**Background**

A small builder of plant handling equipment makes carts to order for steel service centres. Coils have to pass from one bay to the next, where no crane reaches across. It needs a battery-powered rail transfer cart with a V-cradle for one coil. A crane sets the coil down with its axis across the track. One person walks alongside and drives by radio, with a wired pendant as a backup. About 40 carts a year are expected.

**Goals**

- Carry one 25 t coil, 1,800 mm in diameter and about 1,400 mm wide, set within 100 mm of the track's middle.
- Travel loaded at any speed up to at least 20 m/min, on slopes up to 0.5 %, and hold there when parked.
- Run for 4 hours on a charge.
- Hit a track end stop loaded at full speed without damage or losing the coil.
- Let one person free a dead cart for towing from beside the track.
- Let the bay crane take the battery away without dismantling the cradle.

**Constraints**

- Track: 1,435 mm between 38 kg/m rails, flush with the floor; flangeway 45 mm wide and 30 mm deep.
- At most 95 kN on any wheel.
- At most 4,700 mm long over everything and 2,500 mm wide; coil top at most 2,900 mm above the rail.
- At least 40 mm clear above the rail, apart from the wheels.
- At most 7 t empty, liftable by crane.
- Drive rated at 3 kW and 48 V, to suit chargers already on site, which have SB175 plugs.
- Indoors, with scale dust and people crossing the track. Detect the 200 mm lying test piece of ISO 3691-4; stop functions to PL d of ISO 13849-1; a stop button at each corner.

The maker has a fabrication and machine shop with painting and electrical assembly, and regular suppliers of forgings, castings, gears, heat treatment, plating, mouldings, rubber, drives and controls.

**Design reasoning**

**What the coil and track ask**

1. **Wheel load.** The coil weighs 25,000 × 9.81 = 245 kN. With a 6.2 t cart, four wheels carry 77 kN each. A coil 100 mm off the middle adds 245 × 100/1,490/2 = 8 kN, so I design for 85 kN.

2. **Pull.** Rolling resistance at an assumed 1 % is 3.1 kN, and a 0.5 % slope adds 1.5 kN. The drive must give 4.6 kN steadily and more to start.

**Holding the coil**

3. **Slopes of 21 degrees.** The coil starts to climb out at tan 21 = 0.38 g. At 15 degrees that is 0.27 g, a thinner margin over decision 9's end-stop blow of 0.14 g. At 30 degrees the outward push on each slope grows from 47 to 71 kN. At 21 degrees each slope takes 245/(2 cos 21) = 131 kN at rest, 323 mm from the middle.

4. **Beams under the contact lines.** Two 250 × 150 × 8 hollow sections cross between the girders at 320 mm from the middle. The 103 kN that falls within their 1,178 mm span bends each to about 38 MPa, without help from the deck. Nine 15 mm webs stand under each 15 mm slope plate. Rubber 12 mm thick protects the coil; its screws lie 4 mm below the surface.

**Wheels inside the girders**

5. **A bearing on each side of every wheel.** An overhung wheel would load its axle with 85 kN at 150 mm. Between two bearings the moment is 42.5 × 0.15 = 6.4 kN m, half as much. At the keyed 110 mm seat this gives 54 MPa in 42CrMo4.

6. **Stepped box girders.** Each has two 12 mm webs, directly over its bearing boxes. Between the wheels it is 617 mm deep; over them it steps up, and the 500 mm wheels run up into it. Girders wholly above the wheels would also keep the coil under the height limit, but would lift it by over 100 mm. The deck comes to 750 mm above the rail and the coil's top to 2,604 mm.

7. **Angular bearing boxes.** Each box bears upward and sideways on machined pads in a bent seat, with two M24 studs. The pads are welded only after the wheels are lined up on them, so the large frame needs no machining after welding.

**One motor for two wheels**

8. **Drive.** Two motors would need two reducers, two brakes and matched control. One 3 kW, 1,450 rpm motor drives both wheels at one end through a 97.4:1 reducer.
   - Speed: 14.9 rpm on 500 mm wheels is 23 m/min.
   - Torque: 19.8 × 97.4 × 0.9 = 1,730 N m, or 6.9 kN of pull; double for seconds.
   - The reducer is rated at 4,300 N m and each coupling at 5,000, against a peak of 3,460. That peak twists the keyed 70 mm shaft end to 55 MPa.
   - Double-engagement gear couplings let each axle lie 1 degree or 1.7 mm off, so a frame pulled by welding bends no shaft.
   - The 32 N m spring-applied brake holds 32 × 97.4/0.25 = 12.5 kN, against 1.5 kN on the slope.

9. **Buffers.** The loaded cart brings ½ × 31,200 × 0.39² = 2.4 kJ, or about 2.7 kJ with the rotor. Two rubber buffers of 1.6 kJ at each end would stop it in about 46 mm, at a peak of 0.39²/0.046 = 3.3 m/s², or 0.34 g. That is too near the coil's 0.38 g. The coil's middle also lies 1.21 m above the buffers, so the blow would add 25 × 3.3 × 1.21/2.6/2 = 19 kN to a leading wheel. A cart of the full 7 t puts 87 kN on a wheel, so the blow must stay under 3.3 × (95 − 87)/19 = 1.4 m/s²; rubber soft enough would be so long that it buckles.
   - Each end therefore has two buffers damped by oil, with 100 mm of stroke. A drive still pushing at its peak adds 13.8 × 0.1 = 1.4 kJ, so each takes (2.7 + 1.4)/2 = 2.1 kJ. They are ordered with their oil ways metered for this, at no more than 24 kN each.
   - The rotor acts as 2 × 0.3/0.39² = 4 t more, so a 7 t cart slows at 48/(32 + 4) = 1.33 m/s² at most, or 0.14 g. The leading slope then takes 245/2 × (1/cos 21 + 0.14/sin 21) = 179 kN, and its beam about 52 MPa.

10. **Towing.** A 12 mm rod runs from the brake's release lever through the far girder to a handle under the deck's edge. Pulled and turned, it rests in a notch. A cross pin stops it at 43 mm, before a hard pull strains the lever.

**Getting half a tonne of battery out**

11. **A drawer.** A hatch above the battery would cut the deck, and two cross beams lie there. Instead the tray runs out under the end on four needle rollers. The idler wheels have short axles, which leave the space between them free. At 1,300 mm of travel all cells and slinging holes are clear of the deck. About 6.5 kN then overhangs the front rollers by 605 mm, which bends the two 70 × 20 rails to 120 MPa.

12. **Capacity.** Twenty-four 2 V cells of 250 Ah hold 12 kWh. Steady level travel needs 3.1 kN × 0.39 m/s = 1.2 kW at the wheels, about 1.6 kW from the battery with losses and controls. Four hours take 6.4 kWh. Cart and charger use the same battery plug, so the cart cannot drive while charging.

**People on the track**

13. **Detection and stops.** A laser scanner at each end looks 170 mm above the rail, so it cuts the 200 mm test piece. Its field reaches 1,500 mm ahead, 1,160 mm past the buffers; stopping should take about 400 mm. Scanners, limit switches, four corner buttons, pendant and radio reach a safety relay on two channels. A stop removes the contactor coil, controller enable and brake feed separately.

14. **Cables.** Long runs are tied to flat bars under the cross beams and enter the control box through glands. Only the door's loom crosses a moving joint, in a spiral-wrapped loop.

**Making 40 a year**

- Frame plates: S235, laser-cut, mostly 12 and 15 mm; seats and bands are folded. No press tools are needed.
- Beams, tray runners and the control box's rails: sawn from stock sections.
- Wheels: cast in 42CrMo4, turned, broached, hardened and ground.
- Bearing boxes: cast steel, in two hands, with draft and machining stock. Covers: cast iron, turned.
- Axles and cross shaft: 42CrMo4, turned, keyed and ground.
- Liners, gaskets and cell bars: cut from sheet.
- Bought: bearings, seals, reducer, brake motor, couplings, cells, track rollers, buffers and electrics.

**Assembly and service**

1. Weld the girders, join them by beams and end plates, then add deck, bands and cradle.
2. Build each wheel with its axle and two boxes. Join the driven pair to the reducer and add the motor.
3. Lift the wheels onto their tacked pads, line them up and weld the pads. Shim the reducer to the axles, bolt it to its bed and fit the pull rod.
4. Fit the electrics, roll in the battery, then lay the liners.

For service, with the cart raised and the motor's leads off, twelve coupling bolts, four foot screws and the pull rod's nut free the drive, which comes down while the wheels stay on.

**Check against the brief**

| Target | Verdict |
|---|---|
| 25 t coil | Beams 38 MPa, 52 in a blow, against 235 for S235; girder steps and weld fatigue to be worked out, frame to be load-tested |
| 20 m/min, 0.5 % slope, parking | Met: 23 m/min; 6.9 kN against 4.6; brake 12.5 kN against 1.5. Long crawling isn't shown: the fan sits on the motor's shaft, so the maker must state its lasting torque at low speed |
| 4 hours | Met by calculation, 6.4 of 12 kWh; rolling resistance to be tested |
| End stop at full speed | Energy 4.1 of 4.2 kJ if the drive still pushes at its peak, too close on an estimated rotor: its inertia must be confirmed before the buffers are metered; blow 0.14 g against the coil's 0.38; frame and coil retention to be tested |
| Release for towing | Reached from beside the track; about 100 N, to be tested |
| Battery by crane | Met: slung at 1,300 mm of travel, then drawn right out with the catch bolts removed |
| Gauge and flangeway | Met: with 7.5 mm of play a side the flange needs 25 + 15 = 40 of 45 mm in width, and 20 of 30 in depth |
| 95 kN a wheel | Met in travel on level rails: about 85 kN with the coil 100 mm off. Twisted rails shift load between the wheels of so stiff a frame; how much, at the track's tolerance, is to be worked out. Not settled in an end-stop blow with a cart of the full 7 t: 87 + 25 × 1.33 × 1.21/2.6/2 = 94.7 kN, and rolling resistance adds about 0.5, so this too needs the longer stroke below. Missed briefly, by about 2 kN, if the brake closes just as the buffers touch |
| Length, width, coil top | Met: 4,670 mm over the buffers, which leaves 15 mm at each end for a longer make; 2,200 mm and 2,604 mm |
| 40 mm clearance | Met: 50 mm |
| 7 t empty, liftable | 6.2 t estimated, to be weighed; four lugs for a spreader |
| 3 kW, 48 V, SB175 | Met |
| Test piece | Plane height met; detection to be tested |
| PL d | Open: two channels are laid out, but the level is not yet calculated |
| Corner stops | Met: four |
| Scale dust | Bearings have lip seals and the control box a gasket; their tightness and the scanners' windows to be tested in dust |

Weak spots: a buffer that has lost its oil hardly slows the cart, so all four must be checked for leaks at each service. If the brake closes just as the buffers touch, the cart slows at (48 + 12.5)/36 = 1.7 m/s², and a wheel briefly carries 87 + 25 × 1.7 × 1.21/2.6/2 = 97 kN. A stroke of about 200 mm would cure that, but the buffers would have to be let into the girders; this is still to be worked out, and the model doesn't have it. If one wheel takes all the peak torque, its coupling key bears 3,460/0.035/(60 × 4.5) = 366 MPa before the press fit helps; the share of the loosest fit must be worked out, and the key lengthened if that falls short. The drawer is guided only by steel rails with 3 mm of play a side, and must be tried for jamming.

design.py (build123d, millimetres) builds the pieces and their assembly, and ends with product, the parts list, where each made piece names the folder of its shop programs. Its other words: bodies: what moves as one, the first standing still; joins: how the copies of a body hold; joints: a tree, each at 0 in the pose drawn; after: joints that move first; holds_by: the pair that keeps a setting, or hand, or load; stops: copies that meet at the end of a range; couples: gears, screws, belts and cables; followers: pushed along until they touch; rolls: how it runs on the floor; order: each copy with the way it comes from, and how far; show: about six seconds of the product at work; along: threaded on before the wire is fixed; carries: the load of its use; yearly: how many are made in a year; spec: the ratings, loads, sizes and flows of such a product; turn: leaves its place by turning; drives: what moves each axis; tools: tool points with their payload; harnesses: wires and cables with their ends, holds and runs, cut to length. Part 1 of 5:

FILE: design.py
"""25 t battery rail transfer cart with a V-cradle for one steel coil.

X runs along the rails, Y across them. It stands on the tips of its wheel flanges; the rail tops are at RAIL_Z.
"""

import math
from itertools import pairwise

from build123d import *


# ---------------------------------------------------------------- main sizes
RAIL_Z = 20  # height of the wheel flanges
DECK_L, DECK_W, DECK_Z = 4000, 2200, RAIL_Z + 750
WHEELBASE = 2600
GAUGE, GAUGE_PLAY = 1435, 7.5  # standard gauge of 38 kg/m rail, and flange play a side
HEAVY_T, PLATE_T = 15, 12  # deck, flanges, seats and slopes; webs and ribs
UNDER_DECK = DECK_Z - HEAVY_T
AXLE_X = WHEELBASE / 2
PAYLOAD_KG = 25000
COIL_D = 1800  # the coil that it is laid out for

# ---------------------------------------------------------------- wheel
WHEEL_D, WHEEL_W = 500, 120
WHEEL_FLANGE_H, WHEEL_FLANGE_T, WHEEL_FLANGE_TIP = RAIL_Z, 25, 21  # single inner flange
WHEEL_ROOT_R, WHEEL_EDGE = 5, 2  # flange radii and edge chamfer
WHEEL_HUB_D, WHEEL_RIM_D, WHEEL_WEB_T = 180, 420, 36  # hub, inside of the rim, web
WHEEL_DRAFT, WHEEL_FILLET = 5, 15  # run of the cast walls over their height, and their root
WHEEL_HOLES, WHEEL_HOLE_D, WHEEL_HOLE_PCD = 6, 50, 300
WHEEL_BORE, WHEEL_GRIP = 110, 0.09  # bore and seat are ground to IT6
AXLE_Z = RAIL_Z + WHEEL_D / 2
GIRDER_Y = GAUGE / 2 - GAUGE_PLAY - WHEEL_FLANGE_T + WHEEL_W / 2

# ---------------------------------------------------------------- angular bearing box
BOX_R, BOX_W = 155, 90  # radius of the ring, which is also the centre height on both feet
BOX_Y = 150  # from the wheel's middle to that of each box
BOX_RIM_R, BOX_RIM_OFF, BOX_RIM_H, BOX_RIM_W = 200, 20, 22, 22  # the thin outer rim
BOX_HEEL, BOX_FOOT = 70, 45  # how far each foot runs past the axle, and its thickness
BOX_FILLET, BOX_STEP_R, BOX_DRAFT = 10, 6, 1
FIXTURE_D = 6  # through holes by which a box is screwed down for milling
GROOVE_W, GROOVE_DEPTH = 44, 4  # the pad's tongue takes the side thrust
STUD_D, STUD_L, STUD_IN = 24, 100, 24
STUD_HOLE = 28  # ISO 273 coarse, as the pads are set to the wheels before they are welded
STUD_THREAD, STUD_DRILL = 29, 34  # depths in the foot
TOP_STUD, SIDE_STUD = 185, 170  # outboard of the axle; below it
NIPPLE_ANGLE, NIPPLE_D, NIPPLE_THREAD, NIPPLE_DRILL, GREASE_WAY = 135, 10, 8, 11, 5  # DIN 71412 M10x1
BOX_IN, BOX_OUT = BOX_Y - BOX_W / 2, BOX_Y + BOX_W / 2

BEARING_BORE, BEARING_OD, BEARING_W, BEARING_GRIP = 100, 180, 46, 0.025  # ISO 15 size 22220, m6 and H7
RACE_R, RACE_CROWN = 77, 4  # outer raceway
LOCATING_W, LOCATING_BORE = 12, 164  # FRB 12/180
LOCKNUT_OD, LOCKNUT_W, LOCKNUT_PITCH = 130, 18, 2  # ISO 2982 M100x2
BEARING_IN, BEARING_OUT = BOX_Y - BEARING_W / 2, BOX_Y + BEARING_W / 2

COVER_D = 296  # 310 is over the lathe's swing
COVER_T, COVER_PCD, COVER_SCREWS = 14, 268, 6
DOME_D, DOME_H, DOME_R = 226, 10, 8
COVER_THREAD, COVER_DRILL = 20, 26  # depths of the M12 holes in the box
GASKET_T = 0.5  # the screws squeeze the paper to 0.4; it is drawn free
SPIGOT_D, SPIGOT_L, SPIGOT_BORE, COVER_ROOM = 179.9, 10.2, 160, 12
DRIVE_COVER_T = 18
WHEEL_SEAL, DRIVE_SEAL = (125, 150, 12), (90, 110, 12)  # DIN 3760: shaft, bore, width
SEAL_SEAT, SEAL_GAP = 14, 2  # depth of the seat, and the gap to the shaft behind it
SEAL_LIP, SEAL_GRIP = 1.4, 0.2  # squeeze a side on the shaft and in the bore

# ---------------------------------------------------------------- axles and cross shaft
SHAFT_EDGE, SHAFT_ROOT, CENTRE_DEPTH = 2, 1, 8  # lead-in chamfer, shoulder radius, 60 degree centre holes
RELIEF_D, RELIEF_W, RELIEF_AT = 97, 5, BEARING_OUT - 3  # thread relief
SPACER_BORE = BEARING_BORE + 0.15
AXLE_END = 194  # from the wheel's middle
COUPLING_AT, COUPLING_L, COUPLING_BORE, COUPLING_GRIP = 220, 110, 70, 0.06  # r6 in the H7 bore of the hub
COUPLING_D, COUPLING_T, COUPLING_HUB, COUPLING_PCD, COUPLING_BOLTS, COUPLING_HOLE = 224, 22, 105, 188, 6, 16.2
COUPLING_GAP, SHAFT_SHORT = 5, 2  # between its two hubs; a shaft ends so far inside its hub
COUPLING_TEETH, SLEEVE_D, SLEEVE_L = (3, 40, 40, 60), 148, 76  # module, number and faces of the teeth; their sleeve
WHEEL_KEY = (28, 16, 100, 10, 6.4)  # DIN 6885 A: width, height, length, depth in shaft and hub
REDUCER_KEY = (22, 14, 160, 9, 5.4)
COUPLING_KEY = (20, 12, 80, 7.5, 4.9)
COUPLING_Y = GIRDER_Y - COUPLING_AT - COUPLING_L - COUPLING_GAP / 2

# ---------------------------------------------------------------- girders
FLANGE_W, GIRDER_Z = 400, RAIL_Z + 118
WEB_OUT, WEB_IN = BOX_Y + PLATE_T / 2, BOX_Y - PLATE_T / 2  # a web stands over each bearing box
WEB_LOW, WEB_TOP = GIRDER_Z + HEAVY_T, UNDER_DECK - HEAVY_T
PAD_T, PAD_W, PAD_HEEL = 18, 90, 60
TONGUE_W, TONGUE_H = GROOVE_W - 0.4, GROOVE_DEPTH - 0.3
LOWEST = RAIL_Z + 50  # ground clearance
SEAT_X, SEAT_Z = AXLE_X - BOX_R - PAD_T, AXLE_Z + BOX_R + PAD_T  # the seat's faces toward the wheel
STEP_X, STEP_Z = SEAT_X - HEAVY_T, SEAT_Z + HEAVY_T  # and toward the webs
SEAT_BEND = 75
WHEEL_SLOT, WHEEL_SLOT_OUT, WHEEL_SLOT_IN, WHEEL_SLOT_R = 150, 240, 275, 15  # room for the wheel
WINDOW_L, WINDOW_H, WINDOW_R = 96, 70, 16
KNEE_Y, KNEE_L, KNEE_FOOT = 174, 185, 105
KNEE_WINDOW_L, KNEE_WINDOW_H, KNEE_BAR = 58, 44, 12
RIB_X, RIB_FOOT = 930, 40
STIFFENER_Z = AXLE_Z - 2
DIAPHRAGM_SNIPE = 20  # corners clear the long welds and vent the box

# ---------------------------------------------------------------- deck frame
BAND_T, BAND_H, BAND_INSET, BAND_CORNER = 6, 157, 6, 26
BAND_RETURN, BAND_BEND, BAND_RELIEF = 45, 8, 6
BAND_X, BAND_Y, BAND_Z = DECK_L / 2 - BAND_INSET, DECK_W / 2 - BAND_INSET, UNDER_DECK - BAND_H
END_OUT = BAND_X - BAND_CORNER
END_IN = END_OUT - PLATE_T
END_Z, END_FOOT_Y, END_CORNER = STEP_Z, 1050, 25
APRON_Z, APRON_Y = 425, (640, 850)  # the end plate runs lower behind the buffers
BEAM_W, BEAM_H, BEAM_T, BEAM_R = 150, 250, 8, 16  # EN 10219 hollow section
BEAM_X = (320, RIB_X, 1620)  # the first pair lies under the coil's lines of contact
BEAM_L, BEAM_Z = 2 * (GIRDER_Y - WEB_OUT), UNDER_DECK - BEAM_H
DRAIN_D = 8
VENTS, VENT_PITCH, VENT_D, VENT_NOTCH = 6, 190, 45, (160, 10)  # 95 cm2 under the deck for the battery's gas
OUTRIGGER_X = (BEAM_X[0], 630, BEAM_X[2])

# ---------------------------------------------------------------- cradle
CRADLE_L, CRADLE_W, SLOPE = 1420, 2180, 21
SLOPE_FOOT, SLOPE_L = 102, 690  # where the slope plate meets the deck, and its length
LINER_T, LINER_L, LINER_DROP = 12, 738, 28  # it runs past the slope plate, down to the valley strip
LINER_ROWS, LINER_PITCH = (115, 655), 505  # its screws, from its lower edge and across
SUNK_HEAD, LINER_SINK = 22.4, 4  # ISO 10642 M10 heads lie so far under the rubber's face
VALLEY_W = 130
CRADLE_TOE, CRADLE_WALL_W = 160, 2160
FACE_PLATE_Y = 1040
CRADLE_WEB_Y = (300, GIRDER_Y - BOX_Y, GIRDER_Y + BOX_Y)  # inner webs, and one in the middle
WALL_X = CRADLE_L / 2 - PLATE_T
RISE = math.tan(math.radians(SLOPE))

# ---------------------------------------------------------------- fittings at the ends
SWITCH_X, SWITCH_Y, SWITCH_W, SWITCH_L = 1756, 914, 39, 105  # travel limit switch
SWITCH_PLUG = 70  # below the seat
SWITCH_SCREWS, SWITCH_INSERT = 20, 14  # pitch and depth of its two M6 brass inserts
SOCKET_W, SOCKET_T, SOCKET_R, SOCKET_L = 50, 5, 8, 40
BUFFER_D, BUFFER_L, BUFFER_PLATE, BUFFER_PLATE_T, BUFFER_PITCH = 95, 340, 160, 12, 125  # a pair takes 4.2 kJ
BUFFER_STROKE, BUFFER_ROD_D, BUFFER_HEAD_D, BUFFER_HEAD_T = 100, 40, 90, 20
BUFFER_Z, BUFFER_PAD_T, BUFFER_RIB_L = 512, HEAVY_T, 100  # the control box's door swings in front of pad, plate and screws
TOW_Y, TOW_T, TOW_REACH, TOW_R, TOW_HOLE, TOW_ROOT = GIRDER_Y - BOX_Y, 20, 42, 35, 32, 130  # lugs, in line with the inner webs
PANEL_Z, PANEL_L, PANEL_H, PANEL_T = 534, 240, 110, 3
PANEL_WINDOW, PANEL_SCREWS = (170, 60), (216, 86)
SCAN_Z = RAIL_Z + 170  # the scanners' plane cuts the lying test piece of ISO 3691-4, which is 200 high
SCANNER_W, SCANNER_H, SCANNER_HOOD, SCANNER_SCREWS, SCANNER_THREAD = 80, 60, 36, (44, 36), 14
SCANNER_POST = (SCANNER_W, 40, 5, SEAT_Z - SCAN_Z - SCANNER_HOOD / 2)  # channel: height, legs, wall, length
STOP_Y, STOP_Z, STOP_ACCESS = 970, RAIL_Z + 660, 60  # a stop button at each corner, and the way to its nut
CONDUIT_D, CONDUIT_T, CONDUIT_L, CONDUIT_X, CONDUIT_Z = 30, 3, 2 * WEB_OUT + 20, 1830, 700  # leads a stop's cable through a girder
JUNCTION_L, JUNCTION_W, JUNCTION_H, JUNCTION_Z = 230, 50, 24, UNDER_DECK - 75
JUNCTION_SCREWS, JUNCTION_PITCH = JUNCTION_L - 16, 40
BARREL_D, BARREL_L, PLUG_L = 30, 45, 12  # M30x1.5 devices with an M12 plug

# ---------------------------------------------------------------- ISO metric fasteners
PITCH = {4: 0.7, 5: 0.8, 6: 1, 8: 1.25, 10: 1.5, 12: 1.75, 16: 2, 20: 2.5, 24: 3}
CLEAR = {4: 4.5, 5: 5.5, 6: 6.6, 8: 9, 10: 11, 12: 13.5, 16: 17.5}  # ISO 273 medium
FLATS = {5: 8, 6: 10, 8: 13, 10: 16, 12: 18, 16: 24, 20: 30, 24: 36}
HEAD_H = {6: 4, 8: 5.3, 10: 6.4, 12: 7.5, 16: 10, 20: 12.5}
CAP = {4: (7, 3), 5: (8.5, 4), 6: (10, 5), 12: (18, 10)}  # head and key
NUT_H = {5: 4.7, 6: 5.2, 8: 6.8, 10: 8.4, 12: 10.8, 16: 14.8, 20: 18, 24: 21.5}
WASHER = {6: (6.4, 12, 1.6), 8: (8.4, 16, 1.6), 10: (10.5, 20, 2), 24: (25, 44, 4)}  # bore, outside, thickness
SLOT_WASHER, FOOT_WASHER, PULL_WASHER = (13, 35, 5), (17, 45, 6), (13, 37, 3)  # DIN 6340 M12 and M16, ISO 7093 M12
HANGER_HOLE = 14  # under a washer: M10 bolts find holes in welded rails that lie 2 off
NUT_LIFT = STUD_L - STUD_IN - GROOVE_DEPTH - PAD_T - HEAVY_T - WASHER[STUD_D][2] + 1  # to clear the stud's tip

# ---------------------------------------------------------------- drive
STAGES = ((4, 73, -82, -12), (2.5, 79, -2, 43), (2, 83, 52, 82))  # from the axle: module, wheel's teeth, faces
PINION_TEETH, BACKLASH = 17, 0.1  # backlash in modules
STAGE_X = [sum(m * (z + PINION_TEETH) / 2 for m, z, _, _ in STAGES[:k]) for k in range(4)]
RATIO = math.prod(z / PINION_TEETH for _, z, _, _ in STAGES)
REDUCER_Y, CASE_W, CASE_ROOM, CASE_R, CASE_WALL = -160, 240, 176, (172, 120), 14
HOLLOW_BORE, HOLLOW_PLAY, HOLLOW_L, COLLAR_D, COLLAR_W = 80, 0.04, 256, 94, 20
CIRCLIP_GROOVE, CIRCLIP_SLOT, CIRCLIP_T = 76.5, 2.65, 2.5  # DIN 471 80 x 2.5
CASE_BEARINGS = ((110, 170, 19), (50, 90, 20), (35, 80, 21), (25, 62, 17), (45, 85, 19))
CASE_SEAL = (110, 140, 12)
MOTOR_AT = 200  # flange face from the reducer's middle
MOTOR_FLANGE_D, MOTOR_FLANGE_T, MOTOR_SPIGOT, MOTOR_PCD = 250, 14, 180, 215  # IEC 60072 FF215
MOTOR_SHAFT_D, MOTOR_SHAFT_L, MOTOR_D, MOTOR_L, MOTOR_BEARING = 28, 60, 170, 320, (30, 62, 16)
MOTOR_LEADS = (-115, 65, (55, 80, 105))  # glands on its terminal box
BRAKE_D, BRAKE_L, BRAKE_PCD, BRAKE_BORE, BRAKE_DISC, BRAKE_PLATE, BRAKE_GAP = 148, 55, 132, 25, 10, 8, 0.3
FAN_AT, FAN_W, COWL_LAP, COWL_L = 80, 18, 20, 128
RELEASE_AT, RELEASE_L, RELEASE_W, RELEASE_PIN, RELEASE_TURN, RELEASE_THROW = 42, 270, 16, 8, 30, 10  # hand release
RELEASE_D, RELEASE_EYE = 10, 26  # its round bar, and the bore of its eye
MOTOR_WATTS, MOTOR_RPM, MOTOR_AMPS, GEAR_EFFICIENCY = 3000, 1450, 72, 0.9
AXLE_TORQUE = round(MOTOR_WATTS / (MOTOR_RPM * math.pi / 30) * RATIO * GEAR_EFFICIENCY, -1)  # N m
AXLE_SPEED = round(6 * MOTOR_RPM / RATIO)  # degrees a second: 23 m/min
FOOT_X, FOOT_PITCH, FOOT_H = (-110, 490), 300, 212  # the reducer's feet: from the axle, across, and above the shafts
FOOT_L, FOOT_W, FOOT_T, FOOT_HOLE, FOOT_SCREW = 360, 70, 25, 22, 16  # the holes let it be set 3 each way
BED_T, BED_X, BED_NECK, BED_WINDOW = 20, (-340, 535), (200, -235, -160), (-30, 240)  # the plate that they bolt to
SHIM_T, SHIM_SLOT = BEAM_Z - BED_T - AXLE_Z - FOOT_H, 18  # shims of 0 to 6 are picked to bring the shafts into line

# ---------------------------------------------------------------- pull rod of the hand release; lengths run from the lever's eye
PULL_D, PULL_HOLE, PULL_TAIL, PULL_THREAD, PULL_GRIP, PULL_BEND = 12, 14, 35, 45, 160, 24
PULL_TRAVEL, PULL_HELD = 43, 36  # to its stop, and in the notch
PULL_PIN_D, PULL_PIN_L, PULL_PIN_WALL, PULL_PIN_CHAMFER, PULL_PIN_SLOT = 4, 30, 0.8, 0.75, 0.48  # ISO 8752 stop pin
PULL_ARM = RELEASE_L - 2  # halves the rise of the eye's arc
PULL_X = AXLE_X - STAGE_X[3] - PULL_ARM * math.cos(math.radians(RELEASE_TURN))
PULL_Y, PULL_Z = REDUCER_Y + MOTOR_AT + MOTOR_L + RELEASE_AT, AXLE_Z + PULL_ARM * math.sin(math.radians(RELEASE_TURN))
KEEPER_L, KEEPER_LEG, KEEPER_T, KEEPER_BEND, KEEPER_AXIS = 100, 72, 5, 6, 45  # the angle round the handle
KEEPER_REST, KEEPER_NOTCH = 45, 4  # room for the fingers behind the handle; depth of the notch
PULL_L = GIRDER_Y + WEB_OUT + KEEPER_REST + PULL_D / 2 - PULL_Y
PULL_PIN_AT = GIRDER_Y - WEB_OUT - PULL_TRAVEL - PULL_PIN_D / 2 - PULL_Y

# ---------------------------------------------------------------- battery
CELL_L, CELL_W, CELL_H, CELL_ROWS, CELL_STRINGS = 212, 140, 335, 4, 6
LINK_PITCH, LINK_T, LINK_CUP, LINK_CABLE, LINK_BOW = 75, 3, 34, 11, 0.12  # flexible connectors; their bow in pitches
POST_PITCH, POST_D, POST_H = CELL_L - LINK_PITCH, 28, 15
POLE_SCREW_L, POLE_HEAD_D, POLE_HEAD_H = 20, 26, 14
PACKER_T, PACKER_L = 6, CELL_ROWS * CELL_L - 1  # cells scatter by 2 each, so packers of 0 to 12 are picked to suit
TRAY_X, TRAY_Z, TRAY_T, TRAY_BEND, TRAY_LAND = -1215, RAIL_Z + 56, 5, 6, 8
TRAY_ROOM_L, TRAY_ROOM_W = CELL_ROWS * CELL_L + 2 * PACKER_T, CELL_STRINGS * CELL_W + 2 * PACKER_T
TRAY_L, TRAY_HALF, TRAY_H = TRAY_ROOM_L + 2 * (PLATE_T + TRAY_LAND), TRAY_ROOM_W / 2 + TRAY_T, TRAY_T + CELL_H
CELL_BAR_W, CELL_BAR_T, CELL_BAR_THREAD, CELL_BAR_DRILL, CELL_BAR_GROWTH = 28, 10, 16, 20, 3
FUSE_AT, FUSE_L, FUSE_W, FUSE_H, FUSE_ENTRY = (-140, 230), 110, 40, 56, 20  # closed fuse holder on the tray's front
OUTLET_Y, OUTLET_L, OUTLET_W, OUTLET_T, OUTLET_SCREWS = 330, 80, 55, 25.4, 28.6  # SB175 socket

# ---------------------------------------------------------------- battery drawer; lengths run from the end plate's outer face
DRAWER_L, DRAWER_TRAVEL, DRAWER_PLAY = 2000, 1300, 3  # drawn out, all cells and slinging holes are clear of the deck
TRAY_RAIL_H, TRAY_RAIL_T, TRAY_RAIL_LEAD = 70, 20, (30, 8)
TRAY_RAIL_Z, TRAY_MIDDLE = TRAY_Z + TRAY_H - TRAY_RAIL_H, END_OUT + TRAY_X
CELL_BAR_SCREWS = 2 * TRAY_HALF + TRAY_RAIL_T
CELL_BAR_L = CELL_BAR_SCREWS + TRAY_RAIL_T - 2 * DRAWER_PLAY  # it ends inside the rails, so that only these meet the runners
HANDLE_D, HANDLE_AT, SLING_D, SLING_PITCH = 25, 110, 25, 960
ROLLER_D, ROLLER_W, ROLLER_GAP, ROLLER_STUD, ROLLER_SHANK, ROLLER_REACH = 52, 24, 0.8, 20, 19.5, 40.5  # KR52
ROLLER_RACE, ROLLER_RIB, ROLLER_RIB_T, ROLLER_NUT_H, ROLLER_PITCH = 25, 36, 4, 16, 1.5
FRONT_ROLLER, TAIL_ROLLER, ROLLER_LIFT = 58, DRAWER_L - 35, 40  # places; the tail roller's height in the rail
RUNNER = (70, 40, 8, DRAWER_L)  # channel: height, legs, wall, length
RUNNER_Y, RUNNER_Z = TRAY_HALF + TRAY_RAIL_T + DRAWER_PLAY + RUNNER[1], TRAY_RAIL_Z + ROLLER_LIFT
RUNNER_LOW, RUNNER_TOP = RUNNER_Z - RUNNER[0] / 2, RUNNER_Z + RUNNER[0] / 2
CHEEK_Y, CHEEK_L, CHEEK_R, HANGER_BACK = TRAY_HALF + 29, 76, 28, 40
CATCH_D, CATCH_AT, CATCH_IN, DOG_L, DOG_W = 12, 125, 24, 60, 28  # the bolt that ends the way out, and the dog that meets it
GATE_Z, LOCK_Y, LOCK_SLOT, LOCK_EDGE = 470, RUNNER_Y + 30, (20, 15), 28  # the tray's opening in the end plate, and its two bolts

# ---------------------------------------------------------------- control box; places in it are (y, height above the rail)
CAB_X, CAB_W, CAB_LOW, CAB_DEPTH = 1680, 600, 95, 232
CAB_T, CAB_FRAME_T, CAB_FRAME_W = 3, PLATE_T, 25
CAB_GASKET_T, CAB_GASKET_BAND = 5, (9, 19)  # foam, which the latches squeeze to 3.5; its edges from the frame's
LATCH_L, LATCH_GRIP, LATCH_FLATS, LATCH_HEAD, LATCH_SPINDLE = 18, 18.5, 20, (28, 5), 14  # quarter-turn latch M22
LATCH_CAM, LATCH_SQUARE, LATCH_LAP, LATCH_Z = (45, 19, 4), 8, 12, (185, 345)  # its cam, key, lap on the frame and places
HINGE_L, HINGE_D, HINGE_BORE, HINGE_PIN, HINGE_RING, HINGE_OFF, HINGE_Z = 60, 12, 7, 6.9, 1, 7.5, (140, 330)  # weld-on hinges
DOOR_DROP, DOOR_HEEL, DOOR_SWING = 5, 12, 165  # the cover is a door: its room under the rails, its lap over the hinges
DOOR_RIB, DOOR_RIB_IN = (520, 5, 25), 37  # two flat bars keep it flat on the gasket; their place from the box's edge
DOOR_TIES = [(-240, 215, 90), (-150, 260, 0), (-70, 260, 0)]  # place and turn
CAB_RAIL = (50, 40, 5, END_IN - BEAM_X[2] + BEAM_W / 2)  # channel: height, legs, wall, length
CAB_EAR, CAB_BOLT_Y, CAB_BOLTS = 40, 322, (40, 210)
CAB_TOP = BEAM_Z - CAB_RAIL[0] - RAIL_Z
CAB_FRONT = CAB_DEPTH + LATCH_GRIP
BOARD_W, BOARD_LOW, BOARD_TOP, BOARD_T = 540, 122, 372, 8  # mounting plate, which spreads the controller's heat
STANDOFF_D, STANDOFF_L, STANDOFFS = 8.7, 8, [(-215, 134), (215, 134), (215, 360), (-215, 360)]
TAB_L, TAB_T, POST_TOP, BUSBAR_PITCH, BUSBAR_W = 14, 4, 60, 70, 25  # screw tabs and power posts of the units
UNITS = {  # middle, turn, length, width and height of each unit on the mounting plate
    "Motor controller": ((85, 293), 0, 146, 130, 52),
    "Contactor": ((155, 159), 0, 80, 62, 52),
    "Fuse holder": ((250, 208), 90, 106, 30, 52),
    "Safety relay": ((-150, 148), 0, 84, 45, 118),
    "Converter": ((-48, 148), 0, 60, 44, 90),
    "Brake relay": ((28, 148), 0, 30, 44, 60),
    "Terminal rail": ((-148, 305), 0, 190, 46, 45),
}
ALL_UNITS = {**UNITS, "Radio receiver": ((-70, 180), 0, 80, 44, 60)}  # the receiver is on the door, by its aerial
POSTS = {  # M8 power posts
    "Motor controller": [(40, 338), (85, 338), (130, 338), (130, 243)],  # M1, M2, B-, B+
    "Contactor": [(130, 173), (180, 173)],
    "Fuse holder": [(250, 173), (250, 243)],
}
PLUG_H, UPPER_PLUG_H, WAY_PITCH = 30, 80, 5.2  # heights of the units' sockets; pitch of the terminals
TERMINALS = {"idle": (-210, 11), "drive": (-130, 11), "brake": (-72, 4)}  # middle and ways of each group
LOOM_Z, LOOM_TIES = 210, (-190, -95, -20, 65)
GLAND_Z, POWER_GLANDS = 402, (40, 85, 130, 225)  # M1, M2, B-, B+
ISOLATOR_DEPTH, ISOLATOR_Z, ISOLATOR_L, ISOLATOR_POSTS = 170, 340, 52, 18
BUTTON_D, BUTTON_L = 22, 45  # IEC 60947-5-1 panel devices
NOTCH_W, NOTCH_R = 3.2, 13  # its notch, for the lug that keeps a turned switch from turning
GLAND, BRAKE_GLAND = (20, 8, 25, 27), (16, 8, 19, 25)  # EN 62444: thread, its length, flats, height
BUTTONS = {"Key switch": (-190, 300), "Reset button": (-110, 300), "Pendant socket": (-30, 300), "Aerial": (60, 180),
           "Battery gauge": (-190, 220)}

# ---------------------------------------------------------------- cable ways
BAR_W, BAR_T, BAR_X, BAR_Y, BAR_L, MOTOR_BAR_Y = 25, 8, -30, 420, 3460, 62  # flat bars under the cross beams
MOTOR_BAR_L = BEAM_X[2] - BEAM_X[1] + BEAM_W - 2 * BEAM_R
BRIDGE_D, BRIDGE_L, BRIDGE_H, BRIDGE_BEND = 8, 80, 30, 12  # tie bridges on the end plates
TIE_PITCH, TIES = 310, 5  # to each side of the middle; they fall between the beams
TIE_X = [*((k + 0.5) * TIE_PITCH for k in range(TIES)), BEAM_X[2] - 100]
LAST_TIE = BAR_X - BAR_L / 2 + 40  # by the battery socket

ON_FLOOR = (Align.CENTER, Align.CENTER, Align.MIN)
HANGING = (Align.CENTER, Align.CENTER, Align.MAX)
X, Y, Z = Vector(1, 0, 0), Vector(0, 1, 0), Vector(0, 0, 1)


# ================================================================ helpers
def polar(r, angle):
    return r * math.cos(math.radians(angle)), r * math.sin(math.radians(angle))


def bolt_circle(d, count, start=0):
    return [polar(d / 2, start + k * 360 / count) for k in range(count)]


def four_holes(dx, dy, x=0, y=0):
    return [(x + i * dx / 2, y + j * dy / 2) for i, j in ((-1, -1), (1, -1), (1, 1), (-1, 1))]


def both_sides(values):
    return sorted({s * v for v in values for s in (-1, 1)})


def outline(*corners):
    """A sketch through corners (x, y), or (x, y, radius) where one is rounded."""
    points = [c[:2] for c in corners]
    if sum(a[0] * b[1] - a[1] * b[0] for a, b in zip(points, points[1:] + points[:1])) < 0:
        points.reverse()
    with BuildSketch() as sketch:
        Polygon(*points, align=None)
        for x, y, radius in (c for c in corners if len(c) == 3 and c[2]):
            fillet(sketch.vertices().sort_by_distance((x, y, 0))[0], radius)
    return sketch.sketch


def oblong(x0, x1, y0, y1, radius=0):
    return outline((x0, y0, radius), (x1, y0, radius), (x1, y1, radius), (x0, y1, radius))


def symmetric(*corners):
    """An outline from its half at +x."""
    return outline(*corners, *[(-c[0], *c[1:]) for c in reversed(corners)])


def folded(points, t, radius):
    """Section of a folded plate. The metal lies to the left of the line through points; radius is the inner one."""
    line = [Vector(*p) for p in points]
    left = [Z.cross(b - a).normalized() for a, b in zip(line, line[1:])]
    near, far = [], []
    for p, a, b in zip(line, left[:1] + left, left + left[-1:]):
        q, turn = p + (a + b) * (t / (1 + a.dot(b))), a.cross(b).Z
        radii = (radius + t, radius) if turn > 0 else (radius, radius + t) if turn < 0 else (0, 0)
        near.append((p.X, p.Y, radii[0]))
        far.append((q.X, q.Y, radii[1]))
    return outline(*near, *reversed(far))


def half_section(*corners):
    """The section (r, z) of a round piece, to be revolved about Z."""
    return Plane.XZ * outline(*corners)


def ring_section(bore, od, z0, z1, edge=0):
    a, b = bore / 2, od / 2
    if not edge:
        return half_section((a, z0), (b, z0), (b, z1), (a, z1))
    return half_section((a + edge, z0), (b - edge, z0), (b, z0 + edge), (b, z1 - edge),
                        (b - edge, z1), (a + edge, z1), (a, z1 - edge), (a, z0 + edge))


def rods(points, d, z0, z1):
    """Upright round bars, for bosses, studs and holes."""
    return [Solid.make_cylinder(d / 2, z1 - z0, Plane((x, y, z0))) for x, y in points]


def plate(sketch, t, *holes):
    """A flat piece; each set of holes is (diameter, centres)."""
    with BuildPart() as piece:
        extrude(sketch, t)
        for d, centres in holes:
            with Locations(*centres):
                Hole(d / 2)
    return piece.part


COVER_HOLES = bolt_circle(COVER_PCD, COVER_SCREWS, 30)
COUPLING_HOLES = bolt_circle(COUPLING_PCD, COUPLING_BOLTS, 30)
WHEEL_WEB_HOLES = bolt_circle(WHEEL_HOLE_PCD, WHEEL_HOLES)
BUFFER_HOLES = four_holes(BUFFER_PITCH, BUFFER_PITCH)
PANEL_HOLES = four_holes(*PANEL_SCREWS, 0, PANEL_Z)
SCANNER_HOLES = four_holes(*SCANNER_SCREWS)
FOOT_HOLES = [(x, y) for y in both_sides([FOOT_PITCH / 2]) for x in FOOT_X]
STOP_HOLES = [(y, STOP_Z) for y in both_sides([STOP_Y])]
LOCK_HOLES = [(y, TRAY_RAIL_Z + TRAY_RAIL_H / 2) for y in both_sides([LOCK_Y])]
OUTLET_HOLES = [(y - OUTLET_Y, GATE_Z + OUTLET_L / 2) for y in both_sides([OUTLET_SCREWS / 2])]
JUNCTION_HOLES = [(s * JUNCTION_SCREWS / 2, JUNCTION_Z) for s in (-1, 1)]
LINER_HOLES = [(x, y) for x in LINER_ROWS for y in both_sides([0, LINER_PITCH, 2 * LINER_PITCH])]
SLOPE_HOLES = [(x - LINER_DROP, y) for x, y in LINER_HOLES]


# ================================================================ girders
def make_web():
    """Deep between the wheels and shallow at the ends, with a window for each upper nut."""
    with BuildPart() as web:
        with BuildSketch():
            add(symmetric((STEP_X, WEB_LOW), (STEP_X, STEP_Z, SEAT_BEND + HEAVY_T - 2),  # a root gap round the bend
                          (END_IN, STEP_Z), (END_IN, WEB_TOP)))
            with Locations(*[(x, STEP_Z) for x in both_sides([AXLE_X + TOP_STUD])]):
                RectangleRounded(WINDOW_L, 2 * WINDOW_H, WINDOW_R, mode=Mode.SUBTRACT)
            with Locations(*[(x, CONDUIT_Z) for x in both_sides([CONDUIT_X])]):
                Circle(CONDUIT_D / 2 + 0.1, mode=Mode.SUBTRACT)
        extrude(amount=PLATE_T)
    return web.part


def make_far_web():  # the brake's pull rod runs in the far girder's two webs
    with BuildPart() as web:
        add(make_web())
        with Locations((PULL_X, PULL_Z)):
            Hole(PULL_HOLE / 2)
    return web.part


def make_top_flange():
    with BuildPart() as flange:
        Box(2 * END_IN, 2 * WEB_OUT, HEAVY_T, align=ON_FLOOR)
    return flange.part


def make_bottom_flange():
    with BuildPart() as flange:
        with BuildSketch():
            Rectangle(2 * STEP_X, FLANGE_W)
            with Locations((-AXLE_X, 0), (AXLE_X, 0)):
                RectangleRounded(2 * WHEEL_SLOT_IN, WHEEL_SLOT, WHEEL_SLOT_R, mode=Mode.SUBTRACT)
        extrude(amount=HEAVY_T)
    return flange.part


def diaphragm(height):
    with BuildPart() as piece:
        with BuildSketch() as blank:
            Rectangle(2 * WEB_IN, height, align=(Align.CENTER, Align.MAX))
            chamfer(blank.vertices(), DIAPHRAGM_SNIPE)
        extrude(amount=PLATE_T)
    return piece.part


def make_diaphragm():
    return diaphragm(WEB_TOP - WEB_LOW)


def make_tail_diaphragm():
    return diaphragm(WEB_TOP - STEP_Z)


def make_buffer_rib():  # leads a buffer's blow from the end plate into both webs
    with BuildPart() as piece:
        Box(BUFFER_RIB_L, 2 * WEB_IN, PLATE_T, align=ON_FLOOR)
    return piece.part


CONDUIT_MOUTHS = [Plane((0, 0, s * CONDUIT_L / 2), z_dir=s * Z) for s in (-1, 1)]


def make_conduit():  # its mouths are countersunk, so that no edge cuts the cable
    with BuildPart() as conduit:
        Cylinder(CONDUIT_D / 2, CONDUIT_L)
        with Locations(*CONDUIT_MOUTHS):
            CounterSinkHole(CONDUIT_D / 2 - CONDUIT_T, (CONDUIT_D - CONDUIT_T) / 2, counter_sink_angle=90)
    return conduit.part


def make_wheel_seat():
    """The bent plate in the girder's step, drawn upside down; the wheel runs in its fork."""
    axle, leg = AXLE_X - STEP_X, STEP_Z - LOWEST
    with BuildPart() as seat:
        extrude(Plane.XZ * folded([(0, leg), (0, 0), (END_IN - STEP_X, 0)], HEAVY_T, SEAT_BEND), FLANGE_W / 2, both=True)
        with BuildSketch():
            RectangleRounded(2 * (axle + WHEEL_SLOT_OUT), WHEEL_SLOT, WHEEL_SLOT_R)
            with Locations((axle + TOP_STUD, -BOX_Y), (axle + TOP_STUD, BOX_Y)):
                Circle(STUD_HOLE / 2)
        extrude(amount=leg, mode=Mode.SUBTRACT)
        with BuildSketch(Plane.YZ):  # the side studs come up into open notches
            with Locations((-BOX_Y, leg), (BOX_Y, leg)):
                SlotCenterToCenter(2 * (AXLE_Z - SIDE_STUD - LOWEST), STUD_HOLE, rotation=90)
        extrude(amount=HEAVY_T, mode=Mode.SUBTRACT)
    return seat.part


def pad(end, stud, notched):
    """The machined pad under a foot of a bearing box; x is measured from the axle."""
    top = PAD_T + TONGUE_H
    with BuildPart() as piece:
        with BuildSketch(Plane.YZ.offset(-PAD_HEEL)):
            add(symmetric((PAD_W / 2, 0), (PAD_W / 2, PAD_T), (TONGUE_W / 2, PAD_T),
                          (TONGUE_W / 2, top - 1), (TONGUE_W / 2 - 1, top)))
        extrude(amount=PAD_HEEL + end)
        with BuildSketch():
            if notched:
                SlotCenterPoint((end, 0), (stud, 0), STUD_HOLE)
            else:
                with Locations((stud, 0)):
                    Circle(STUD_HOLE / 2)
        extrude(amount=top, mode=Mode.SUBTRACT)
    return piece.part


def make_top_pad():
    return pad(BOX_RIM_OFF + BOX_RIM_R, TOP_STUD, False)


def make_side_pad():
    return pad(AXLE_Z - LOWEST, SIDE_STUD, True)


def make_knee():
    """Braces the foot of the seat against the bottom flange; the lower nut shows in its window."""
    height = GIRDER_Z - LOWEST
    with BuildPart() as knee:
        with BuildSketch():
            add(outline((0, 0), (KNEE_FOOT, 0), (KNEE_L, height - PLATE_T), (KNEE_L, height), (0, height)))
            with Locations((0, KNEE_BAR + KNEE_WINDOW_H / 2)):
                RectangleRounded(2 * KNEE_WINDOW_L, KNEE_WINDOW_H, PLATE_T / 2, mode=Mode.SUBTRACT)
        extrude(amount=PLATE_T)
    return knee.part


def rib(foot=None):
    """Stands out from the outer web to the side band and steps round its return; it tapers down to the height foot."""
    reach = BAND_Y - BAND_T - GIRDER_Y - WEB_OUT
    ledge, tip = BAND_Z + BAND_T + 1, reach + BAND_T - BAND_RETURN - 1
    lower = [(0, foot), (RIB_FOOT, foot), (tip, BAND_Z), (tip, ledge)] if foot else [(0, ledge)]
    with BuildPart() as piece:
        with BuildSketch():
            add(outline(*lower, (reach - BAND_BEND, ledge), (reach, ledge + BAND_BEND), (reach, UNDER_DECK), (0, UNDER_DECK)))
        extrude(amount=PLATE_T)
    return piece.part


def make_rib():
    return rib(WEB_LOW)


def make_gusset():
    return rib(STEP_Z)


def make_outrigger():
    return rib()


def make_stiffener():
    with BuildPart() as stiffener:
        Box(STEP_X - RIB_X - PLATE_T / 2, RIB_FOOT, PLATE_T, align=(Align.MIN, Align.CENTER, Align.MIN))
    return stiffener.part


# ================================================================ deck frame
def make_cradle_beam():
    with BuildPart() as beam:
        with BuildSketch(Plane.YZ):
            RectangleRounded(BEAM_W, BEAM_H, BEAM_R)
            RectangleRounded(BEAM_W - 2 * BEAM_T, BEAM_H - 2 * BEAM_T, BEAM_R - BEAM_T, mode=Mode.SUBTRACT)
        extrude(amount=BEAM_L / 2, both=True)
        Cylinder(DRAIN_D / 2, BEAM_H, align=HANGING, mode=Mode.SUBTRACT)
    return beam.part


BEAM_VENTS = [((k - (VENTS - 1) / 2) * VENT_PITCH, (BEAM_H - VENT_D) / 2 - BEAM_R - 1.5) for k in range(VENTS)]


def make_cross_beam():
    with BuildPart() as beam:
        add(make_cradle_beam())
        with BuildSketch(Plane.XZ), Locations(*BEAM_VENTS):
            Circle(VENT_D / 2)
        extrude(amount=BEAM_W, both=True, mode=Mode.SUBTRACT)
    return beam.part


def vent_notches(top):
    with BuildSketch() as notches:
        with Locations((0, top)), GridLocations(VENT_PITCH, 0, VENTS, 1):
            RectangleRounded(VENT_NOTCH[0], 2 * VENT_NOTCH[1], 5)
    return notches.sketch


def end_plate(middle, *tapped):
    """middle: its lower edge from the track's centre out to the apron."""
    with BuildPart() as end:
        with BuildSketch():
            add(symmetric(*middle, (APRON_Y[0], APRON_Z, END_CORNER), (APRON_Y[1], APRON_Z, END_CORNER),
                          (GIRDER_Y + WEB_OUT, END_Z, END_CORNER), (END_FOOT_Y, END_Z, END_CORNER),
                          (BAND_Y - BAND_T, BAND_Z), (BAND_Y - BAND_T, UNDER_DECK)))
            with Locations((0, PANEL_Z)):  # behind the signal panel
                RectangleRounded(*PANEL_WINDOW, PLATE_T, mode=Mode.SUBTRACT)
            add(vent_notches(UNDER_DECK), mode=Mode.SUBTRACT)
        extrude(amount=PLATE_T)
        for d, centres in ((STOP_ACCESS, STOP_HOLES), (6, PANEL_HOLES + JUNCTION_HOLES), *tapped):
            with Locations(*centres):
                Hole(d / 2)
    return end.part


def make_end_plate():
    """The control box's door swings out under its recess."""
    return end_plate([(RUNNER_Y, GATE_Z, END_CORNER), (GIRDER_Y - FLANGE_W / 2, END_Z, END_CORNER),
                      (GIRDER_Y - WEB_OUT, END_Z, END_CORNER)])


def make_gate_plate():
    """The end plate that the battery leaves by. Its two cheeks carry the runners and take the tray's bolts."""
    low = TRAY_RAIL_Z - PLATE_T / 2
    return end_plate([(RUNNER_Y, GATE_Z, PLATE_T), (RUNNER_Y, low), (LOCK_Y + LOCK_EDGE + PLATE_T, low, END_CORNER)],
                     (12, LOCK_HOLES), (6, OUTLET_HOLES))


def make_buffer_pad():  # takes the buffer's screws
    half = BUFFER_PLATE / 2
    return plate(oblong(-half, half, -half, half, 10), BUFFER_PAD_T, (12, BUFFER_HOLES))


def make_tow_lug():  # takes a 4.75 t shackle, to tow the cart or to lift it empty under a spreader
    tip = TOW_REACH + TOW_R
    return plate(outline((0, -TOW_ROOT / 2), (tip, 5 - TOW_R, TOW_R), (tip, TOW_R - 5, TOW_R), (0, TOW_ROOT / 2)), TOW_T,
                 (TOW_HOLE, [(TOW_REACH, 0)]))


def make_deck():
    with BuildPart() as deck:
        with BuildSketch():
            RectangleRounded(DECK_L, DECK_W, BAND_INSET)
        extrude(amount=HEAVY_T)
    return deck.part


def make_side_band():
    """Drawn lying on its outer face, with the lower edge at y = 0."""
    with BuildPart() as band:
        with BuildSketch():
            add(symmetric((END_OUT, 0), (BAND_X, BAND_CORNER), (BAND_X, BAND_H)))
            Rectangle(2 * END_IN, 2 * (BAND_BEND + 1.5 * BAND_T), mode=Mode.SUBTRACT)
        extrude(amount=BAND_T)
        extrude(Plane.YZ * folded([(0, BAND_RETURN), (0, 0), (BAND_H, 0)], BAND_T, BAND_BEND), END_IN - BAND_RELIEF, both=True)
    return band.part


def make_end_band():
    """Its lip is folded in at 45 degrees to meet the end plate."""
    lip = BAND_CORNER - BAND_T * math.cos(math.radians(45))
    with BuildPart() as band:
        with BuildSketch(Plane.YZ):
            add(folded([(BAND_CORNER - lip, lip), (BAND_CORNER, 0), (BAND_H, 0)], BAND_T, BAND_BEND))
        extrude(amount=BAND_Y - BAND_T, both=True)
        extrude(vent_notches(BAND_H), BAND_T, mode=Mode.SUBTRACT)
        with Locations(*[(y, z - BAND_Z) for y, z in STOP_HOLES]):
            Hole(BARREL_D / 2 + 0.25)
    return band.part


# ================================================================ cradle
def under_slope(x):
    return (x - SLOPE_FOOT) * RISE


def make_cradle_web():
    with BuildPart() as web:
        with BuildSketch():
            add(outline((CRADLE_TOE, 0), (WALL_X, 0), (WALL_X, under_slope(WALL_X)), (CRADLE_TOE, under_slope(CRADLE_TOE))))
        extrude(amount=HEAVY_T)
    return web.part


def make_cradle_wall():
    with BuildPart() as wall:
        Box(under_slope(WALL_X), CRADLE_WALL_W, PLATE_T, align=(Align.MIN, Align.CENTER, Align.MIN))
    return wall.part


def make_slope_plate():
    with BuildPart() as slope:
        Box(SLOPE_L, CRADLE_WALL_W, HEAVY_T, align=(Align.MIN, Align.CENTER, Align.MIN))
        with Locations(*SLOPE_HOLES):
            Hole(5)
    return slope.part


def make_liner():
    with BuildPart() as liner:
        Box(LINER_L, CRADLE_W, LINER_T, align=(Align.MIN, Align.CENTER, Align.MIN))
        with Locations(*[(x, y, LINER_T) for x, y in LINER_HOLES]):
            CounterSinkHole(CLEAR[10] / 2, SUNK_HEAD / 2 + LINER_SINK, counter_sink_angle=90)
    return liner.part


def make_valley_strip():
    with BuildPart() as strip:
        Box(VALLEY_W, CRADLE_W, LINER_T, align=ON_FLOOR)
    return strip.part


# ================================================================ wheels and shafts
def hub_keyway(bore, key):
    return oblong(0, bore / 2 + key[4], -key[0] / 2, key[0] / 2)


def shaft_keyway(d, key, z):
    """The floor of a keyway on the +x side of a shaft."""
    with BuildSketch() as floor:
        SlotOverall(key[2], key[0])
    return Plane((d / 2 - key[3], 0, z), x_dir=Z, z_dir=X) * floor.sketch


def wheel_recess(side, past=0):
    """Section of the cast hollow on one side of the web; past carries it on through the machining stock."""
    face, web = WHEEL_W / 2, WHEEL_WEB_T / 2
    hub, rim, spread = WHEEL_HUB_D / 2, WHEEL_RIM_D / 2, past * WHEEL_DRAFT / (face - web)
    return half_section((hub - spread, side * (face + past)), (hub + WHEEL_DRAFT, side * web, WHEEL_FILLET),
                        (rim - WHEEL_DRAFT, side * web, WHEEL_FILLET), (rim + spread, side * (face + past)))


def wheel_web_holes():
    return [Solid.make_cone(WHEEL_HOLE_D / 2, WHEEL_HOLE_D / 2 + 2, WHEEL_WEB_T, Plane((x, y, -WHEEL_WEB_T / 2)))
            for x, y in WHEEL_WEB_HOLES]


def make_wheel():
    """The flange is at -z, toward the middle of the track."""
    bore, tread, tip, face, e = WHEEL_BORE / 2, WHEEL_D / 2, WHEEL_D / 2 + WHEEL_FLANGE_H, WHEEL_W / 2, WHEEL_EDGE
    with BuildPart() as wheel:
        revolve(half_section((bore + e, -face), (tip - e, -face), (tip, e - face), (tip, WHEEL_FLANGE_TIP - face, WHEEL_ROOT_R),
                             (tread, WHEEL_FLANGE_T - face, WHEEL_ROOT_R), (tread, face - e), (tread - e, face),
                             (bore + e, face), (bore, face - e), (bore, e - face)), Axis.Z)
        for side in (-1, 1):
            revolve(wheel_recess(side), Axis.Z, mode=Mode.SUBTRACT)
        add(wheel_web_holes(), mode=Mode.SUBTRACT)
        extrude(hub_keyway(WHEEL_BORE, WHEEL_KEY), face, both=True, mode=Mode.SUBTRACT)
    return wheel.part


def shaft_section(start, steps):
    """Half section of a stepped shaft from steps (diameter, end): each has a lead-in chamfer, each shoulder a radius."""
    radii, corners = [0, *(d / 2 for d, _ in steps), 0], []
    for a, b, z in zip(radii, radii[1:], [start, *(end for _, end in steps)]):
        root = SHAFT_ROOT if a and b else 0
        if abs(b - a) < SHAFT_EDGE:  # two fits of one nominal size
            corners += [(a, z), (b, z + 1)]
        elif b > a:
            corners += [(a, z, root), (b - SHAFT_EDGE, z), (b, z + SHAFT_EDGE)]
        else:
            corners += [(a, z - SHAFT_EDGE), (a - SHAFT_EDGE, z), (b, z, root)]
    end, mouth = steps[-1][1], CENTRE_DEPTH * math.tan(math.radians(30))
    return half_section((0, start + CENTRE_DEPTH), (mouth, start), *corners[1:-1], (mouth, end), (0, end - CENTRE_DEPTH))

def axle_steps(driven):
    """A wheel's short axle, +z outboard. The driven one runs on inboard, through its seal to the coupling."""
    journal, thread = BEARING_BORE + BEARING_GRIP, RELIEF_AT + RELIEF_W / 2
    start, steps = -AXLE_END, [(BEARING_BORE, -thread), (journal, -BEARING_IN), (WHEEL_SEAL[0], -WHEEL_W / 2),
                               (WHEEL_BORE + WHEEL_GRIP, WHEEL_W / 2 - 1), (journal, thread), (BEARING_BORE, AXLE_END)]
    if driven:
        start = SHAFT_SHORT - COUPLING_AT - COUPLING_L
        steps = [(COUPLING_BORE + COUPLING_GRIP, -COUPLING_AT), (DRIVE_SEAL[0], -AXLE_END), *steps]
    return start, steps


AXLE_KEYS = [(WHEEL_BORE, WHEEL_KEY, 0), (COUPLING_BORE, COUPLING_KEY, -COUPLING_AT - COUPLING_L / 2)]


def axle(driven):
    with BuildPart() as piece:
        revolve(shaft_section(*axle_steps(driven)), Axis.Z)
        for z in (RELIEF_AT, -RELIEF_AT - RELIEF_W):
            revolve(ring_section(RELIEF_D, WHEEL_BORE, z, z + RELIEF_W), Axis.Z, mode=Mode.SUBTRACT)
        for d, key, z in AXLE_KEYS if driven else AXLE_KEYS[:1]:
            extrude(shaft_keyway(d, key, z), key[1], mode=Mode.SUBTRACT)
    return piece.part


def make_drive_axle():
    return axle(True)


def make_idler_axle():
    return axle(False)


def make_spacer():  # between hub and outer bearing; the seal runs on it
    with BuildPart() as spacer:
        revolve(ring_section(SPACER_BORE, WHEEL_SEAL[0], 0, BEARING_IN - WHEEL_W / 2, SHAFT_EDGE), Axis.Z)
    return spacer.part


# ================================================================ bearing boxes
def box_casting(stock=0):
    """The right-hand box without its bore: x outboard, y up, the rim at +z. stock lies on both faces and both feet."""
    face, foot, inner = BOX_W / 2 + stock, BOX_R + stock, BOX_R - BOX_FOOT
    slot_r, lean = BOX_RIM_R - BOX_RIM_H, math.tan(math.radians(BOX_DRAFT))
    with BuildSketch() as plan:
        add(outline((BOX_RIM_OFF + BOX_RIM_R, foot + 2), (-BOX_HEEL, foot + 2), (-BOX_HEEL, BOX_HEEL), (-foot - 2, BOX_HEEL),
                    (-foot - 2, -BOX_RIM_R), (BOX_RIM_OFF + BOX_RIM_R, -BOX_RIM_R, BOX_RIM_R)))
        Circle(BOX_R)
        fillet(plan.vertices().sort_by_distance((0, 0, 0))[:2], BOX_STEP_R)
    with BuildSketch() as slot:  # as it is at the back, where the draft has opened it
        add(outline((BOX_RIM_OFF + slot_r, inner), (0, inner), (-inner, 0), (-inner, -slot_r), (BOX_RIM_OFF + slot_r, -slot_r, slot_r)))
        Circle(BOX_R, mode=Mode.SUBTRACT)
        fillet([v for v in slot.vertices() if max(v.Y, -v.X) > inner - 1], BOX_FILLET)
        offset(amount=2 * face * lean)
    with BuildPart() as relief:  # behind the rim
        with BuildSketch(Plane.XY.offset(-face)):
            add(oblong(2 * BOX_FILLET - inner, 2 * BOX_R, -2 * BOX_R, inner - 2 * BOX_FILLET))
            Circle((BOX_R + slot_r) / 2 - 6, mode=Mode.SUBTRACT)
        extrude(amount=face + BOX_W / 2 - BOX_RIM_W, taper=2 * BOX_DRAFT)
        fillet(relief.edges().group_by(Axis.Z)[-1].filter_by(GeomType.CIRCLE, reverse=True), BOX_STEP_R)
    with BuildPart() as casting:
        extrude(Plane.XY.offset(face) * -plan.face(), 2 * face, taper=BOX_DRAFT)
        extrude(Plane.XY.offset(-face) * slot.face(), 2 * face, taper=BOX_DRAFT, mode=Mode.SUBTRACT)
        add(relief.part, mode=Mode.SUBTRACT)
    return casting.part


BOX_FEET = (Plane((TOP_STUD, BOX_R, 0), x_dir=X, z_dir=Y), Plane((-BOX_R, -SIDE_STUD, 0), x_dir=-Y, z_dir=-X))
BOX_NIPPLE = Plane((*polar(BOX_R - BOX_W / 2 * math.tan(math.radians(BOX_DRAFT)), NIPPLE_ANGLE), 0),
                   x_dir=Z, z_dir=(*polar(1, NIPPLE_ANGLE), 0))


def make_bearing_box_right():
    bore, face = BEARING_OD / 2, BOX_W / 2
    with BuildPart() as box:
        add(box_casting())
        revolve(half_section((0, -face), (bore + 1, -face), (bore, 1 - face), (bore, face - 1), (bore + 1, face), (0, face)),
                Axis.Z, mode=Mode.SUBTRACT)
        for foot in BOX_FEET:
            with Locations(foot):
                Box(4 * BOX_RIM_R, BOX_W, BOX_FOOT, align=ON_FLOOR, mode=Mode.SUBTRACT)
                Box(4 * BOX_RIM_R, GROOVE_W, GROOVE_DEPTH, align=HANGING, mode=Mode.SUBTRACT)
                Cylinder(STUD_D / 2, GROOVE_DEPTH + STUD_THREAD, align=HANGING, mode=Mode.SUBTRACT)
                Cylinder((STUD_D - PITCH[STUD_D]) / 2, GROOVE_DEPTH + STUD_DRILL, align=HANGING, mode=Mode.SUBTRACT)
        for side in (-1, 1):
            with Locations(*[(x, y, side * face) for x, y in COVER_HOLES]):
                Cylinder(6, 2 * COVER_THREAD, mode=Mode.SUBTRACT)
                Cylinder(5.1, 2 * COVER_DRILL, mode=Mode.SUBTRACT)
        with Locations(*COVER_HOLES):
            Hole(FIXTURE_D / 2)
        with Locations(BOX_NIPPLE):  # grease goes to the groove round the bearing's outer ring
            for d, depth in ((NIPPLE_D, NIPPLE_THREAD), (NIPPLE_D - 1, NIPPLE_DRILL), (GREASE_WAY, BOX_R - bore + 1)):
                Cylinder(d / 2, 2 * depth, mode=Mode.SUBTRACT)
    return box.part


def make_bearing_box_left():
    with BuildPart() as box:
        add(make_bearing_box_right())
        mirror(about=Plane.XY, mode=Mode.REPLACE)
    return box.part


def cover(t, middle):
    """A round cover that bears on z = 0, with its spigot below. middle: the section from the outer face to the spigot's end."""
    r, spigot = COVER_D / 2, SPIGOT_D / 2
    with BuildPart() as piece:
        revolve(half_section((spigot - 1, -SPIGOT_L), (spigot, 1 - SPIGOT_L), (spigot, 0, SHAFT_ROOT),
                             (r - 1, 0), (r, 1), (r, t - 1), (r - 1, t), *middle), Axis.Z)
        with Locations(*COVER_HOLES):
            Hole(CLEAR[12] / 2)
    return piece.part


def make_blind_cover():
    top, room = COVER_T + DOME_H, SPIGOT_BORE / 2
    return cover(COVER_T, [(DOME_D / 2, COVER_T, SHAFT_ROOT), (DOME_D / 2, top, DOME_R), (0, top),
                           (0, COVER_ROOM), (room - 1, COVER_ROOM, DOME_R / 2), (room, -SPIGOT_L)])


def seal_seat(seal, t, mouth):
    """The section of a lip seal's seat that opens downward at the height mouth."""
    shaft, bore, floor = seal[0] / 2 + SEAL_GAP, seal[1] / 2, mouth + SEAL_SEAT
    return [(shaft, t), (shaft, floor), (bore, floor, 0.5), (bore, mouth + 2), (bore + 0.7, mouth)]


def make_seal_cover():  # on the wheel side of every box
    return cover(COVER_T, seal_seat(WHEEL_SEAL, COVER_T, -SPIGOT_L))


def make_drive_cover():  # where a driven axle leaves its inner box
    room = SPIGOT_BORE / 2
    return cover(DRIVE_COVER_T, [*seal_seat(DRIVE_SEAL, DRIVE_COVER_T, 0), (room, 0, SHAFT_ROOT), (room, -SPIGOT_L)])


def make_cover_gasket():
    with BuildPart() as gasket:
        with BuildSketch():
            Circle(COVER_D / 2 - 1)
            Circle(BEARING_OD / 2 + 1.5, mode=Mode.SUBTRACT)
            with Locations(*COVER_HOLES):
                Circle(CLEAR[12] / 2, mode=Mode.SUBTRACT)
        extrude(amount=GASKET_T)
    return gasket.part


# ================================================================ fittings at the ends
def switch_screws(x):
    """The two screws that hold a limit switch from the inboard side, at the distance x from its axis."""
    return [Plane((x, y, SOCKET_L / 2), x_dir=Z, z_dir=X) for y in both_sides([SWITCH_SCREWS / 2])]


def make_switch_socket():
    with BuildPart() as socket:
        with BuildSketch():
            RectangleRounded(SOCKET_W, SOCKET_W, SOCKET_R)
            RectangleRounded(SOCKET_W - 2 * SOCKET_T, SOCKET_W - 2 * SOCKET_T, SOCKET_R - SOCKET_T, mode=Mode.SUBTRACT)
        extrude(amount=SOCKET_L)
        with Locations(*switch_screws(0)):
            Cylinder(CLEAR[6] / 2, SOCKET_W, align=ON_FLOOR, mode=Mode.SUBTRACT)
    return socket.part


def make_limit_switch():
    """Opens as it passes a magnet beside the track, and shuts on the way back. Its M12 plug points inboard.

    The magnet lies 980 from the track's centre: 47 from the switch, and 15 clear of the bearing covers. Its arm reaches in
    over the scanners' plane, from a post outside their field.
    """
    with BuildPart() as switch:
        with BuildSketch():
            RectangleRounded(SWITCH_W, SWITCH_W, 4)
        extrude(amount=SWITCH_L)
        chamfer(switch.edges().group_by(Axis.Z)[-1], 1.5)
        with Locations(Plane((0, 0, SWITCH_PLUG), z_dir=X)):
            Cylinder(6, SWITCH_W / 2 + PLUG_L, align=ON_FLOOR)
        with Locations(*switch_screws(SWITCH_W / 2)):
            Cylinder(3, SWITCH_INSERT, align=HANGING, mode=Mode.SUBTRACT)
    return switch.part


SCANNER_SEAT = ((SCANNER_H - SCANNER_POST[3]) / 2, 0)
SCANNER_POST_HOLES = [(SCANNER_SEAT[0] + y, x) for x, y in SCANNER_HOLES]


def make_scanner_post():  # hangs behind a far buffer, out of the way of door and drawer; it is set plumb for welding
    with BuildPart() as post:
        add(channel(*SCANNER_POST))
        for d, centres in ((BUTTON_D, [SCANNER_SEAT]), (CLEAR[5], SCANNER_POST_HOLES)):
            with Locations(*centres):
                Hole(d / 2)
    return post.part


# ================================================================ cross shaft and reducer bed
CIRCLIP_AT = REDUCER_Y - HOLLOW_L / 2
HUB_Y = COUPLING_Y - COUPLING_GAP / 2
CROSS_KEYS = [(COUPLING_BORE, COUPLING_KEY, z) for z in both_sides([HUB_Y - COUPLING_L / 2])] + [(HOLLOW_BORE, REDUCER_KEY, REDUCER_Y)]
